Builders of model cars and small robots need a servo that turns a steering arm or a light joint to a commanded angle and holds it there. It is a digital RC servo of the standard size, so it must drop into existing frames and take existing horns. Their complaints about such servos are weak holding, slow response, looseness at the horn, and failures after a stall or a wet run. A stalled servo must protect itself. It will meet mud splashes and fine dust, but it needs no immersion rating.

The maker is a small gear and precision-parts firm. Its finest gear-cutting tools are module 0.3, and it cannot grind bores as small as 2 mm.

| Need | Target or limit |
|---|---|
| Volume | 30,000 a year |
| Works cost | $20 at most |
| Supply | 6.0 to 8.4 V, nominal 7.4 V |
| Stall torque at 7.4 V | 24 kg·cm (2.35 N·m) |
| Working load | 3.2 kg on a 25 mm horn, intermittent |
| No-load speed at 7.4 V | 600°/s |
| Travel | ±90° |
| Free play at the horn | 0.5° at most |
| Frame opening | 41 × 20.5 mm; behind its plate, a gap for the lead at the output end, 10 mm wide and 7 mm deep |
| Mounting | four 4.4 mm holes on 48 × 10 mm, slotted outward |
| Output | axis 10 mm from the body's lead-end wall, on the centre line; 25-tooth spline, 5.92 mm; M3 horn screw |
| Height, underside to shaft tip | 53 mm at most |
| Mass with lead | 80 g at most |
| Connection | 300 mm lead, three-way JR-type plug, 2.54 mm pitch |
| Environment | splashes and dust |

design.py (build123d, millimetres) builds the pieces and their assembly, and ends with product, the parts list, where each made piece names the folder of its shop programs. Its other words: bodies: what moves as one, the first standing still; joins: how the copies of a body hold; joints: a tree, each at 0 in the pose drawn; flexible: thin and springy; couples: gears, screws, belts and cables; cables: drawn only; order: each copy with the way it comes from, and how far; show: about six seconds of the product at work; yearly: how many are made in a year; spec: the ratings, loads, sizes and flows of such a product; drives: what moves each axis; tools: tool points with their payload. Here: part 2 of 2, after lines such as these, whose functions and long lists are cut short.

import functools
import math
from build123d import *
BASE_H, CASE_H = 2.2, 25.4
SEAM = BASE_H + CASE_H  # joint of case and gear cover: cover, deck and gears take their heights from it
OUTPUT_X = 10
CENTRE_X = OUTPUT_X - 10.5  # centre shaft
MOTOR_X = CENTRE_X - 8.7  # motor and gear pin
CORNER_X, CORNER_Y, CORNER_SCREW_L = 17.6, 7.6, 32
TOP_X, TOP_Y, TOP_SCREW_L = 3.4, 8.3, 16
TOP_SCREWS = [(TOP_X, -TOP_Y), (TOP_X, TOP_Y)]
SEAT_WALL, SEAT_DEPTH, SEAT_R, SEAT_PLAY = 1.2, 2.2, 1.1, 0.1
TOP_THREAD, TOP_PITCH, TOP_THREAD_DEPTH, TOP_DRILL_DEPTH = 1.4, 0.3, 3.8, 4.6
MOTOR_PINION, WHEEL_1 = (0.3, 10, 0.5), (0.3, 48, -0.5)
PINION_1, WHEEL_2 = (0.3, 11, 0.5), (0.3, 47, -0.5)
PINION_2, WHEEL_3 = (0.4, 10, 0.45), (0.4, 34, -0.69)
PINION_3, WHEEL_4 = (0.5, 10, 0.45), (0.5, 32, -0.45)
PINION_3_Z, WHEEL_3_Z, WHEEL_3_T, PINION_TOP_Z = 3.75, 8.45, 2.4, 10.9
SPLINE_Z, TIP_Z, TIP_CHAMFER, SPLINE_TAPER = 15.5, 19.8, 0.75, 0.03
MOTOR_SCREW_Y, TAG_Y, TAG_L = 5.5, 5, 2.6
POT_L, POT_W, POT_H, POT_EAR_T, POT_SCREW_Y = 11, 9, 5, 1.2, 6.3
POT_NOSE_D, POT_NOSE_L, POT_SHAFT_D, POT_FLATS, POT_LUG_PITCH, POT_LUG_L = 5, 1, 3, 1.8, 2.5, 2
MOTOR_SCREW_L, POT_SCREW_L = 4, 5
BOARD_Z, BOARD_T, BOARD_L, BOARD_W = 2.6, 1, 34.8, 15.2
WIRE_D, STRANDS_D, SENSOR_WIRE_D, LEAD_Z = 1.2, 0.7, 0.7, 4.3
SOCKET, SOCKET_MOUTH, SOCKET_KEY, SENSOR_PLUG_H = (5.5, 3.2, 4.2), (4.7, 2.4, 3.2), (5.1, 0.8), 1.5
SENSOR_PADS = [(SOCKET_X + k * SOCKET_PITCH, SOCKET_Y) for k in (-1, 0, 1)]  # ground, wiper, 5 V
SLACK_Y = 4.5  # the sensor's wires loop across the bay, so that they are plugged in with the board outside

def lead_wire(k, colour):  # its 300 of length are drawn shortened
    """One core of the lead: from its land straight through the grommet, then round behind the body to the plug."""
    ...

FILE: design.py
def sensor_wire(k, colour):
    """From a lug of the potentiometer across the bay and back, then down into the plug."""
    (x, y), low = SENSOR_PADS[k], BOARD_Z + BOARD_T + SOCKET[2] + SENSOR_PLUG_H
    lug_x, lug_y, high = OUTPUT_X + (k - 1) * POT_LUG_PITCH, -POT_W / 2 + 1, SEAM - SEAT_DEPTH - POT_H - POT_LUG_L
    r, turn_x = (high - low) / 4, (x + lug_x) / 2
    return {"d": SENSOR_WIRE_D, "finish": colour, "through": [
        ["case", [lug_x, lug_y, high], BELOW], ["case", [lug_x, lug_y + r, high - r], [0, 1, 0]], ["case", [turn_x, SLACK_Y, high - r], [0, 1, 0]],
        ["case", [turn_x, SLACK_Y + r, high - 2 * r], BELOW], ["case", [turn_x, SLACK_Y, low + r], [0, -1, 0]], ["case", [x, y + r, low + r], [0, -1, 0]],
        ["case", [x, y, low], BELOW], ["case", [x, y, low - 0.9], BELOW]]}


def hinge(name, body, x, **more):
    return {"name": name, "type": "hinge", "on": "case", "moves": body, "at": [x, 0, SEAM + PINION_3_Z], "axis": [0, 0, 1], **more}


def stage(follows, drive, pinion, wheel, between):
    return {"follows": follows, "drive": drive, "ratio": -wheel[1] / pinion[1], "between": between}


def thread(d, pitch, length):
    return [{"male": True, "d": d, "pitch": pitch, "from": [0, 0, 0], "to": [0, 0, -length]}]


def copies(name, count):
    return [f"{name}-{k + 1}" for k in range(count)]


def put(names, way, travel):
    return {"put": names, "from": way, "travel": travel}


ABOVE, BELOW = [0, 0, 1], [0, 0, -1]
MOTOR = "coreless DC motor 17 x 21, shaft 1.5 with knurled end, wound to order for 7.4 V 15 W, 30000 rpm, stall 20 mN m at 8.5 A"
POTENTIOMETER = "servo potentiometer 5k linear, 220 deg, shaft 3 with two flats"
BEARING = "ball bearing MR106ZZ 6 x 10 x 3"
GEAR_STEEL = "case-hardening steel 16MnCr5"  # cased to 59 HRC; the shop has no titanium alloy hard enough for gears
FIRST_WHEEL_STEEL = "alloy steel 42CrMo4"  # as sold, 30 HRC: too thin to quench, and it runs on the brass pinion
PIN_STEEL = "bearing steel 100Cr6"

product = {
    "name": "Digital RC servo, 24 kg cm",
    "yearly": 30000,
    "pieces": {
        "Middle case": {"folder": "middle_case", "material": "aluminium 6063-T6", "finish": "#c69b3c anodised aluminium",
                        "threads": [{"male": False, "d": TOP_THREAD, "pitch": TOP_PITCH, "from": [x, y, CASE_H], "to": [x, y, CASE_H - TOP_THREAD_DEPTH]} for x, y in TOP_SCREWS]},
        "Gear cover": {"folder": "gear_cover", "material": "PA6-GF30", "finish": "#2b2b2b plastic"},
        "Gear deck": {"folder": "gear_deck", "material": "PA6-GF30", "finish": "#2b2b2b plastic"},
        "Bottom cover": {"folder": "bottom_cover", "material": "PA6-GF30", "finish": "#2b2b2b plastic"},
        "Grommet": {"folder": "grommet", "material": "TPE", "finish": "black rubber"},
        "Output gear": {"folder": "output_gear", "material": GEAR_STEEL, "finish": "nickel"},
        "Sensor coupling": {"folder": "sensor_coupling", "material": "acetal (POM)", "finish": "black plastic", "flexible": True},
        "Third wheel": {"folder": "third_wheel", "material": GEAR_STEEL, "finish": "steel"},
        "Second wheel": {"folder": "second_wheel", "material": GEAR_STEEL, "finish": "steel"},
        "First wheel": {"folder": "first_wheel", "material": FIRST_WHEEL_STEEL, "finish": "steel"},
        "Third pinion": {"folder": "third_pinion", "material": GEAR_STEEL, "finish": "steel"},
        "Second pinion": {"folder": "second_pinion", "material": GEAR_STEEL, "finish": "steel"},
        "First pinion": {"folder": "first_pinion", "material": GEAR_STEEL, "finish": "steel"},
        "Centre shaft": {"folder": "centre_shaft", "material": PIN_STEEL, "finish": "ground steel"},
        "Motor pinion": {"folder": "motor_pinion", "material": "brass C360", "finish": "brass"},
        "Gear pin": {"folder": "gear_pin", "material": PIN_STEEL, "finish": "ground steel"},
        "Bush": {"folder": "bush", "material": "phosphor bronze", "finish": "bronze"},
        "Case seal": {"folder": "case_seal", "material": "rubber NBR", "finish": "black rubber"},
        "Control board": {"folder": "control_board", "material": "FR4", "finish": "red"},
        "Board pad": {"folder": "board_pad", "material": "foam", "finish": "black foam"},
        "Motor pad": {"folder": "motor_pad", "material": "foam", "finish": "black foam"},
        "Motor can": {"bought": MOTOR, "material": "steel, nickel plated", "finish": "nickel", "grams": 20,
                      "threads": [{"male": False, "d": 1.6, "pitch": 0.35, "from": [0, y, 0], "to": [0, y, -2.6]} for y in (-MOTOR_SCREW_Y, MOTOR_SCREW_Y)]},
        "Motor shaft": {"bought": MOTOR, "material": "stainless steel", "finish": "steel", "grams": 0.35},
        "Potentiometer body": {"bought": POTENTIOMETER, "material": "PBT", "finish": "black plastic", "grams": 1.2},
        "Potentiometer shaft": {"bought": POTENTIOMETER, "material": "brass", "finish": "brass", "grams": 0.7},
        "Bearing inner ring": {"bought": BEARING, "material": "bearing steel", "finish": "ground steel", "grams": 0.25},
        "Bearing outer ring": {"bought": BEARING, "material": "bearing steel", "finish": "ground steel", "grams": 0.5},
        "Sensor socket": {"bought": "PicoBlade header 53047-0310, 3 ways at 1.25", "material": "PA66", "finish": "white plastic", "grams": 0.07},
        "Sensor plug": {"bought": "PicoBlade plug 51021-0300, 3 ways at 1.25, on 28 AWG wires of 35", "material": "PA66", "finish": "white plastic", "grams": 0.05},
        "Motor screw": {"bought": "ISO7045 M1.6x4"},  # set with thread locker
        "Potentiometer screw": {"bought": "thread-forming pan head screw 1.6 x 5", "material": "steel", "finish": "zinc steel", "grams": 0.14, "threads": thread(1.6, -0.35, POT_SCREW_L)},
        "Corner screw": {"bought": "thread-forming pan head screw M2 x 32, head 3.5", "material": "steel", "finish": "blackened steel", "grams": 0.8, "threads": thread(2, -0.4, CORNER_SCREW_L)},
        "Top screw": {"bought": "low-head socket screw M1.4 x 16, with locking patch", "material": "steel", "finish": "blackened steel", "grams": 0.2, "threads": thread(TOP_THREAD, TOP_PITCH, TOP_SCREW_L)},
        "Shaft seal": {"bought": "O-ring 6 x 0.7, NBR", "material": "rubber NBR", "finish": "black rubber", "grams": 0.01},
        "Plug": {"bought": "JR servo plug, 3 ways at 2.54, 3 A continuous, on a 22 AWG lead of 300", "material": "PA66", "finish": "black plastic", "grams": 0.6},
    },
    "bodies": {
        "case": ["Middle case-1"],
        "output": ["Output gear-1", "Sensor coupling-1", "Bearing outer ring-1", "Bearing inner ring-2", "Potentiometer shaft-1"],
        "third gear": ["Third pinion-1", "Third wheel-1"],
        "second gear": ["Second pinion-1", "Second wheel-1"],
        "first gear": ["First pinion-1", "First wheel-1"],
        "rotor": ["Motor shaft-1", "Motor pinion-1"],
    },
    "joins": [
        ["Third pinion-1", "Third wheel-1", "press"], ["Second pinion-1", "Second wheel-1", "press"], ["First pinion-1", "First wheel-1", "press"],  # keyed by the stub teeth
        ["Motor pinion-1", "Motor shaft-1", "press"],  # on the shaft's knurl
        ["Sensor coupling-1", "Output gear-1", "press"],
        ["Potentiometer shaft-1", "Sensor coupling-1", "clamp"],  # two sprung sides on two flats, which carry the torque; it pushes on and pulls off with about 15 N
        ["Bearing inner ring-1", "Gear deck-1", "press"], ["Bearing outer ring-2", "Gear cover-1", "press"],  # each is pushed home by this ring, not through its balls
        ["Centre shaft-1", "Bush-1", "press"], ["Gear pin-1", "Gear deck-1", "press"],
        ["Bush-1", "Gear deck-1", "press"], ["Bush-2", "Gear cover-1", "press"], ["Bush-3", "Gear cover-1", "press"],  # knurled
        ["Control board-1", "Motor can-1", "solder"],  # at the motor's two tags
        ["Sensor socket-1", "Control board-1", "solder"], ["Sensor plug-1", "Sensor socket-1", "press"],  # the plug's friction lock
        ["Board pad-1", "Bottom cover-1", "glue"], ["Motor pad-1", "Motor can-1", "glue"],  # self-adhesive
    ],
    "joints": [
        hinge("output", "output", OUTPUT_X, range=[-90, 90]),
        hinge("third gear", "third gear", CENTRE_X),
        hinge("second gear", "second gear", MOTOR_X),
        hinge("first gear", "first gear", CENTRE_X),
        hinge("rotor", "rotor", MOTOR_X),
    ],
    "couples": [
        stage("third gear", "output", PINION_3, WHEEL_4, ["Third pinion-1", "Output gear-1"]),
        stage("second gear", "third gear", PINION_2, WHEEL_3, ["Second pinion-1", "Third wheel-1"]),
        stage("first gear", "second gear", PINION_1, WHEEL_2, ["First pinion-1", "Second wheel-1"]),
        stage("rotor", "first gear", MOTOR_PINION, WHEEL_1, ["Motor pinion-1", "First wheel-1"]),
    ],
    # Greased, at a friction of 0.1, the four meshes pass 0.90 and the three bores on their pins 0.82 of the torque.
    # Stall: 7.6 A would give 2.95 N m at 7.4 V, and 2.4 N m at a friction of 0.17; the current limit holds it to 2.35 N m.
    # 30000 rpm / 223 = 0.074 s for 60 degrees at 7.4 V, before drag.
    # The rated torque takes 2.1 A and is for intermittent duty: held for minutes, it heats the motor until the controller cuts back
    "drives": [{"joint": "output", "by": ["Motor can-1", "Motor shaft-1"], "rated": 0.8, "peak": 2.35, "speed": 600, "brake": False}],
    "tools": [{"on": "Output gear-1", "at": [OUTPUT_X, 0, SEAM + TIP_Z], "payload_kg": 3.2}],  # it acts at the end of a 25 mm horn, which the user fits
    # Supply: 6.0 to 8.4 V from the receiver, 7.5 A at most, by the red and brown cores to the board.
    # 5 V rail: the board's regulator, 10 mA, for the controller, the shunt's amplifier, the potentiometer and the thermistor.
    # Motor: H-bridge of four MOSFETs for 10 A; its two tags are soldered into the board. No brake: the bridge shorts it.
    # Protection: the controller reads the bridge's current at a shunt, through an amplifier, holds it to the limit set for 2.35 N m at the horn, 6.1 to 7.5 A, and cuts it to 1 A after a second's stall; a thermistor under the motor's end cuts back at 70 C.
    # Potentiometer: three wires with a keyed plug, its wiper to the controller's analogue input. Command pulse: the orange core.
    "cables": [*(lead_wire(k, colour) for k, colour in enumerate(("brown plastic", "red plastic", "orange plastic"))),
               *(sensor_wire(k, colour) for k, colour in enumerate(("black plastic", "white plastic", "red plastic")))],
    "order": [
        {"group": "motor", "steps": [{"put": ["Motor can-1", "Motor shaft-1"]}, put(["Motor pinion-1"], ABOVE, 6)]},
        {"group": "deck", "steps": [
            {"put": ["Gear deck-1"]}, put(["Gear pin-1"], ABOVE, 8), put(["@motor"], BELOW, 10), put(copies("Motor screw", 2), ABOVE, 14),
            put(["Potentiometer body-1", "Potentiometer shaft-1"], BELOW, 25), put(copies("Potentiometer screw", 2), BELOW, 22)]},
        {"group": "first gear", "steps": [{"put": ["First pinion-1"]}, put(["First wheel-1"], BELOW, 6)]},
        # Each pin and each gear's teeth get synthetic gear grease as they go in, 0.1 ml in all.
        {"group": "centre", "steps": [{"put": ["Bush-1"]}, put(["Centre shaft-1"], ABOVE, 4), put(["@first gear"], ABOVE, 15)]},
        {"group": "second gear", "steps": [{"put": ["Second wheel-1"]}, put(["Second pinion-1"], ABOVE, 6)]},
        {"group": "third gear", "steps": [{"put": ["Third pinion-1"]}, put(["Third wheel-1"], ABOVE, 6)]},
        {"group": "output", "steps": [{"put": ["Output gear-1"]}, put(["Sensor coupling-1"], BELOW, 7)]},
        {"group": "cover", "steps": [{"put": ["Gear cover-1"]}, put(["Shaft seal-1"], BELOW, 18), put(["Bearing inner ring-2", "Bearing outer ring-2"], BELOW, 18), put(["Bush-2", "Bush-3"], BELOW, 18)]},
        {"group": "bottom", "steps": [{"put": ["Bottom cover-1"]}, put(["Board pad-1"], ABOVE, 6), put(["Case seal-1"], ABOVE, 6)]},
        # The lead is threaded through the grommet and soldered on the bench; the sensor's plug hangs out of the case far enough to be pushed in.
        {"group": "board", "steps": [{"put": ["Control board-1"]}, put(["Sensor socket-1"], ABOVE, 4), put(["Sensor plug-1"], ABOVE, 4)]},
        {"put": ["Middle case-1"]},
        put(["@deck"], ABOVE, 30),
        put(["Motor pad-1"], BELOW, 8),
        put(["@board", "Grommet-1"], BELOW, 10),
        {"put": ["@centre"], "path": [[0, 0, 1.9], [0, 20, 0]]},
        put(["@second gear"], ABOVE, 16),
        put(["Bearing inner ring-1", "Bearing outer ring-1"], ABOVE, 14),
        put(["@output"], ABOVE, 16),
        put(["@third gear"], ABOVE, 20),
        put(["Case seal-2"], ABOVE, 24),
        put(["@cover"], ABOVE, 24),
        put(copies("Top screw", 2), ABOVE, 24),
        put(["@bottom"], BELOW, 8),
        put(copies("Corner screw", 4), BELOW, 36),
        put(["Plug-1"], ABOVE, 5),
    ],
    "show": [{"move": {"output": 90}, "seconds": 1.2}, {"move": {"output": -90}, "seconds": 2}, {"move": {"output": 45}, "seconds": 1.4}, {"move": {"output": -30}, "seconds": 0.8}, {"move": {"output": 0}, "seconds": 0.6}],
    "spec": {"grams": 67,
             "size": [54, None, 47.4], "volts": 7.4,
             "watts": 15,  # at the working torque; a stall takes 36 to 54 W for a second, until the controller cuts back
             "loads": [{"joint": "output", "newton_metres": 2.35}]},
}
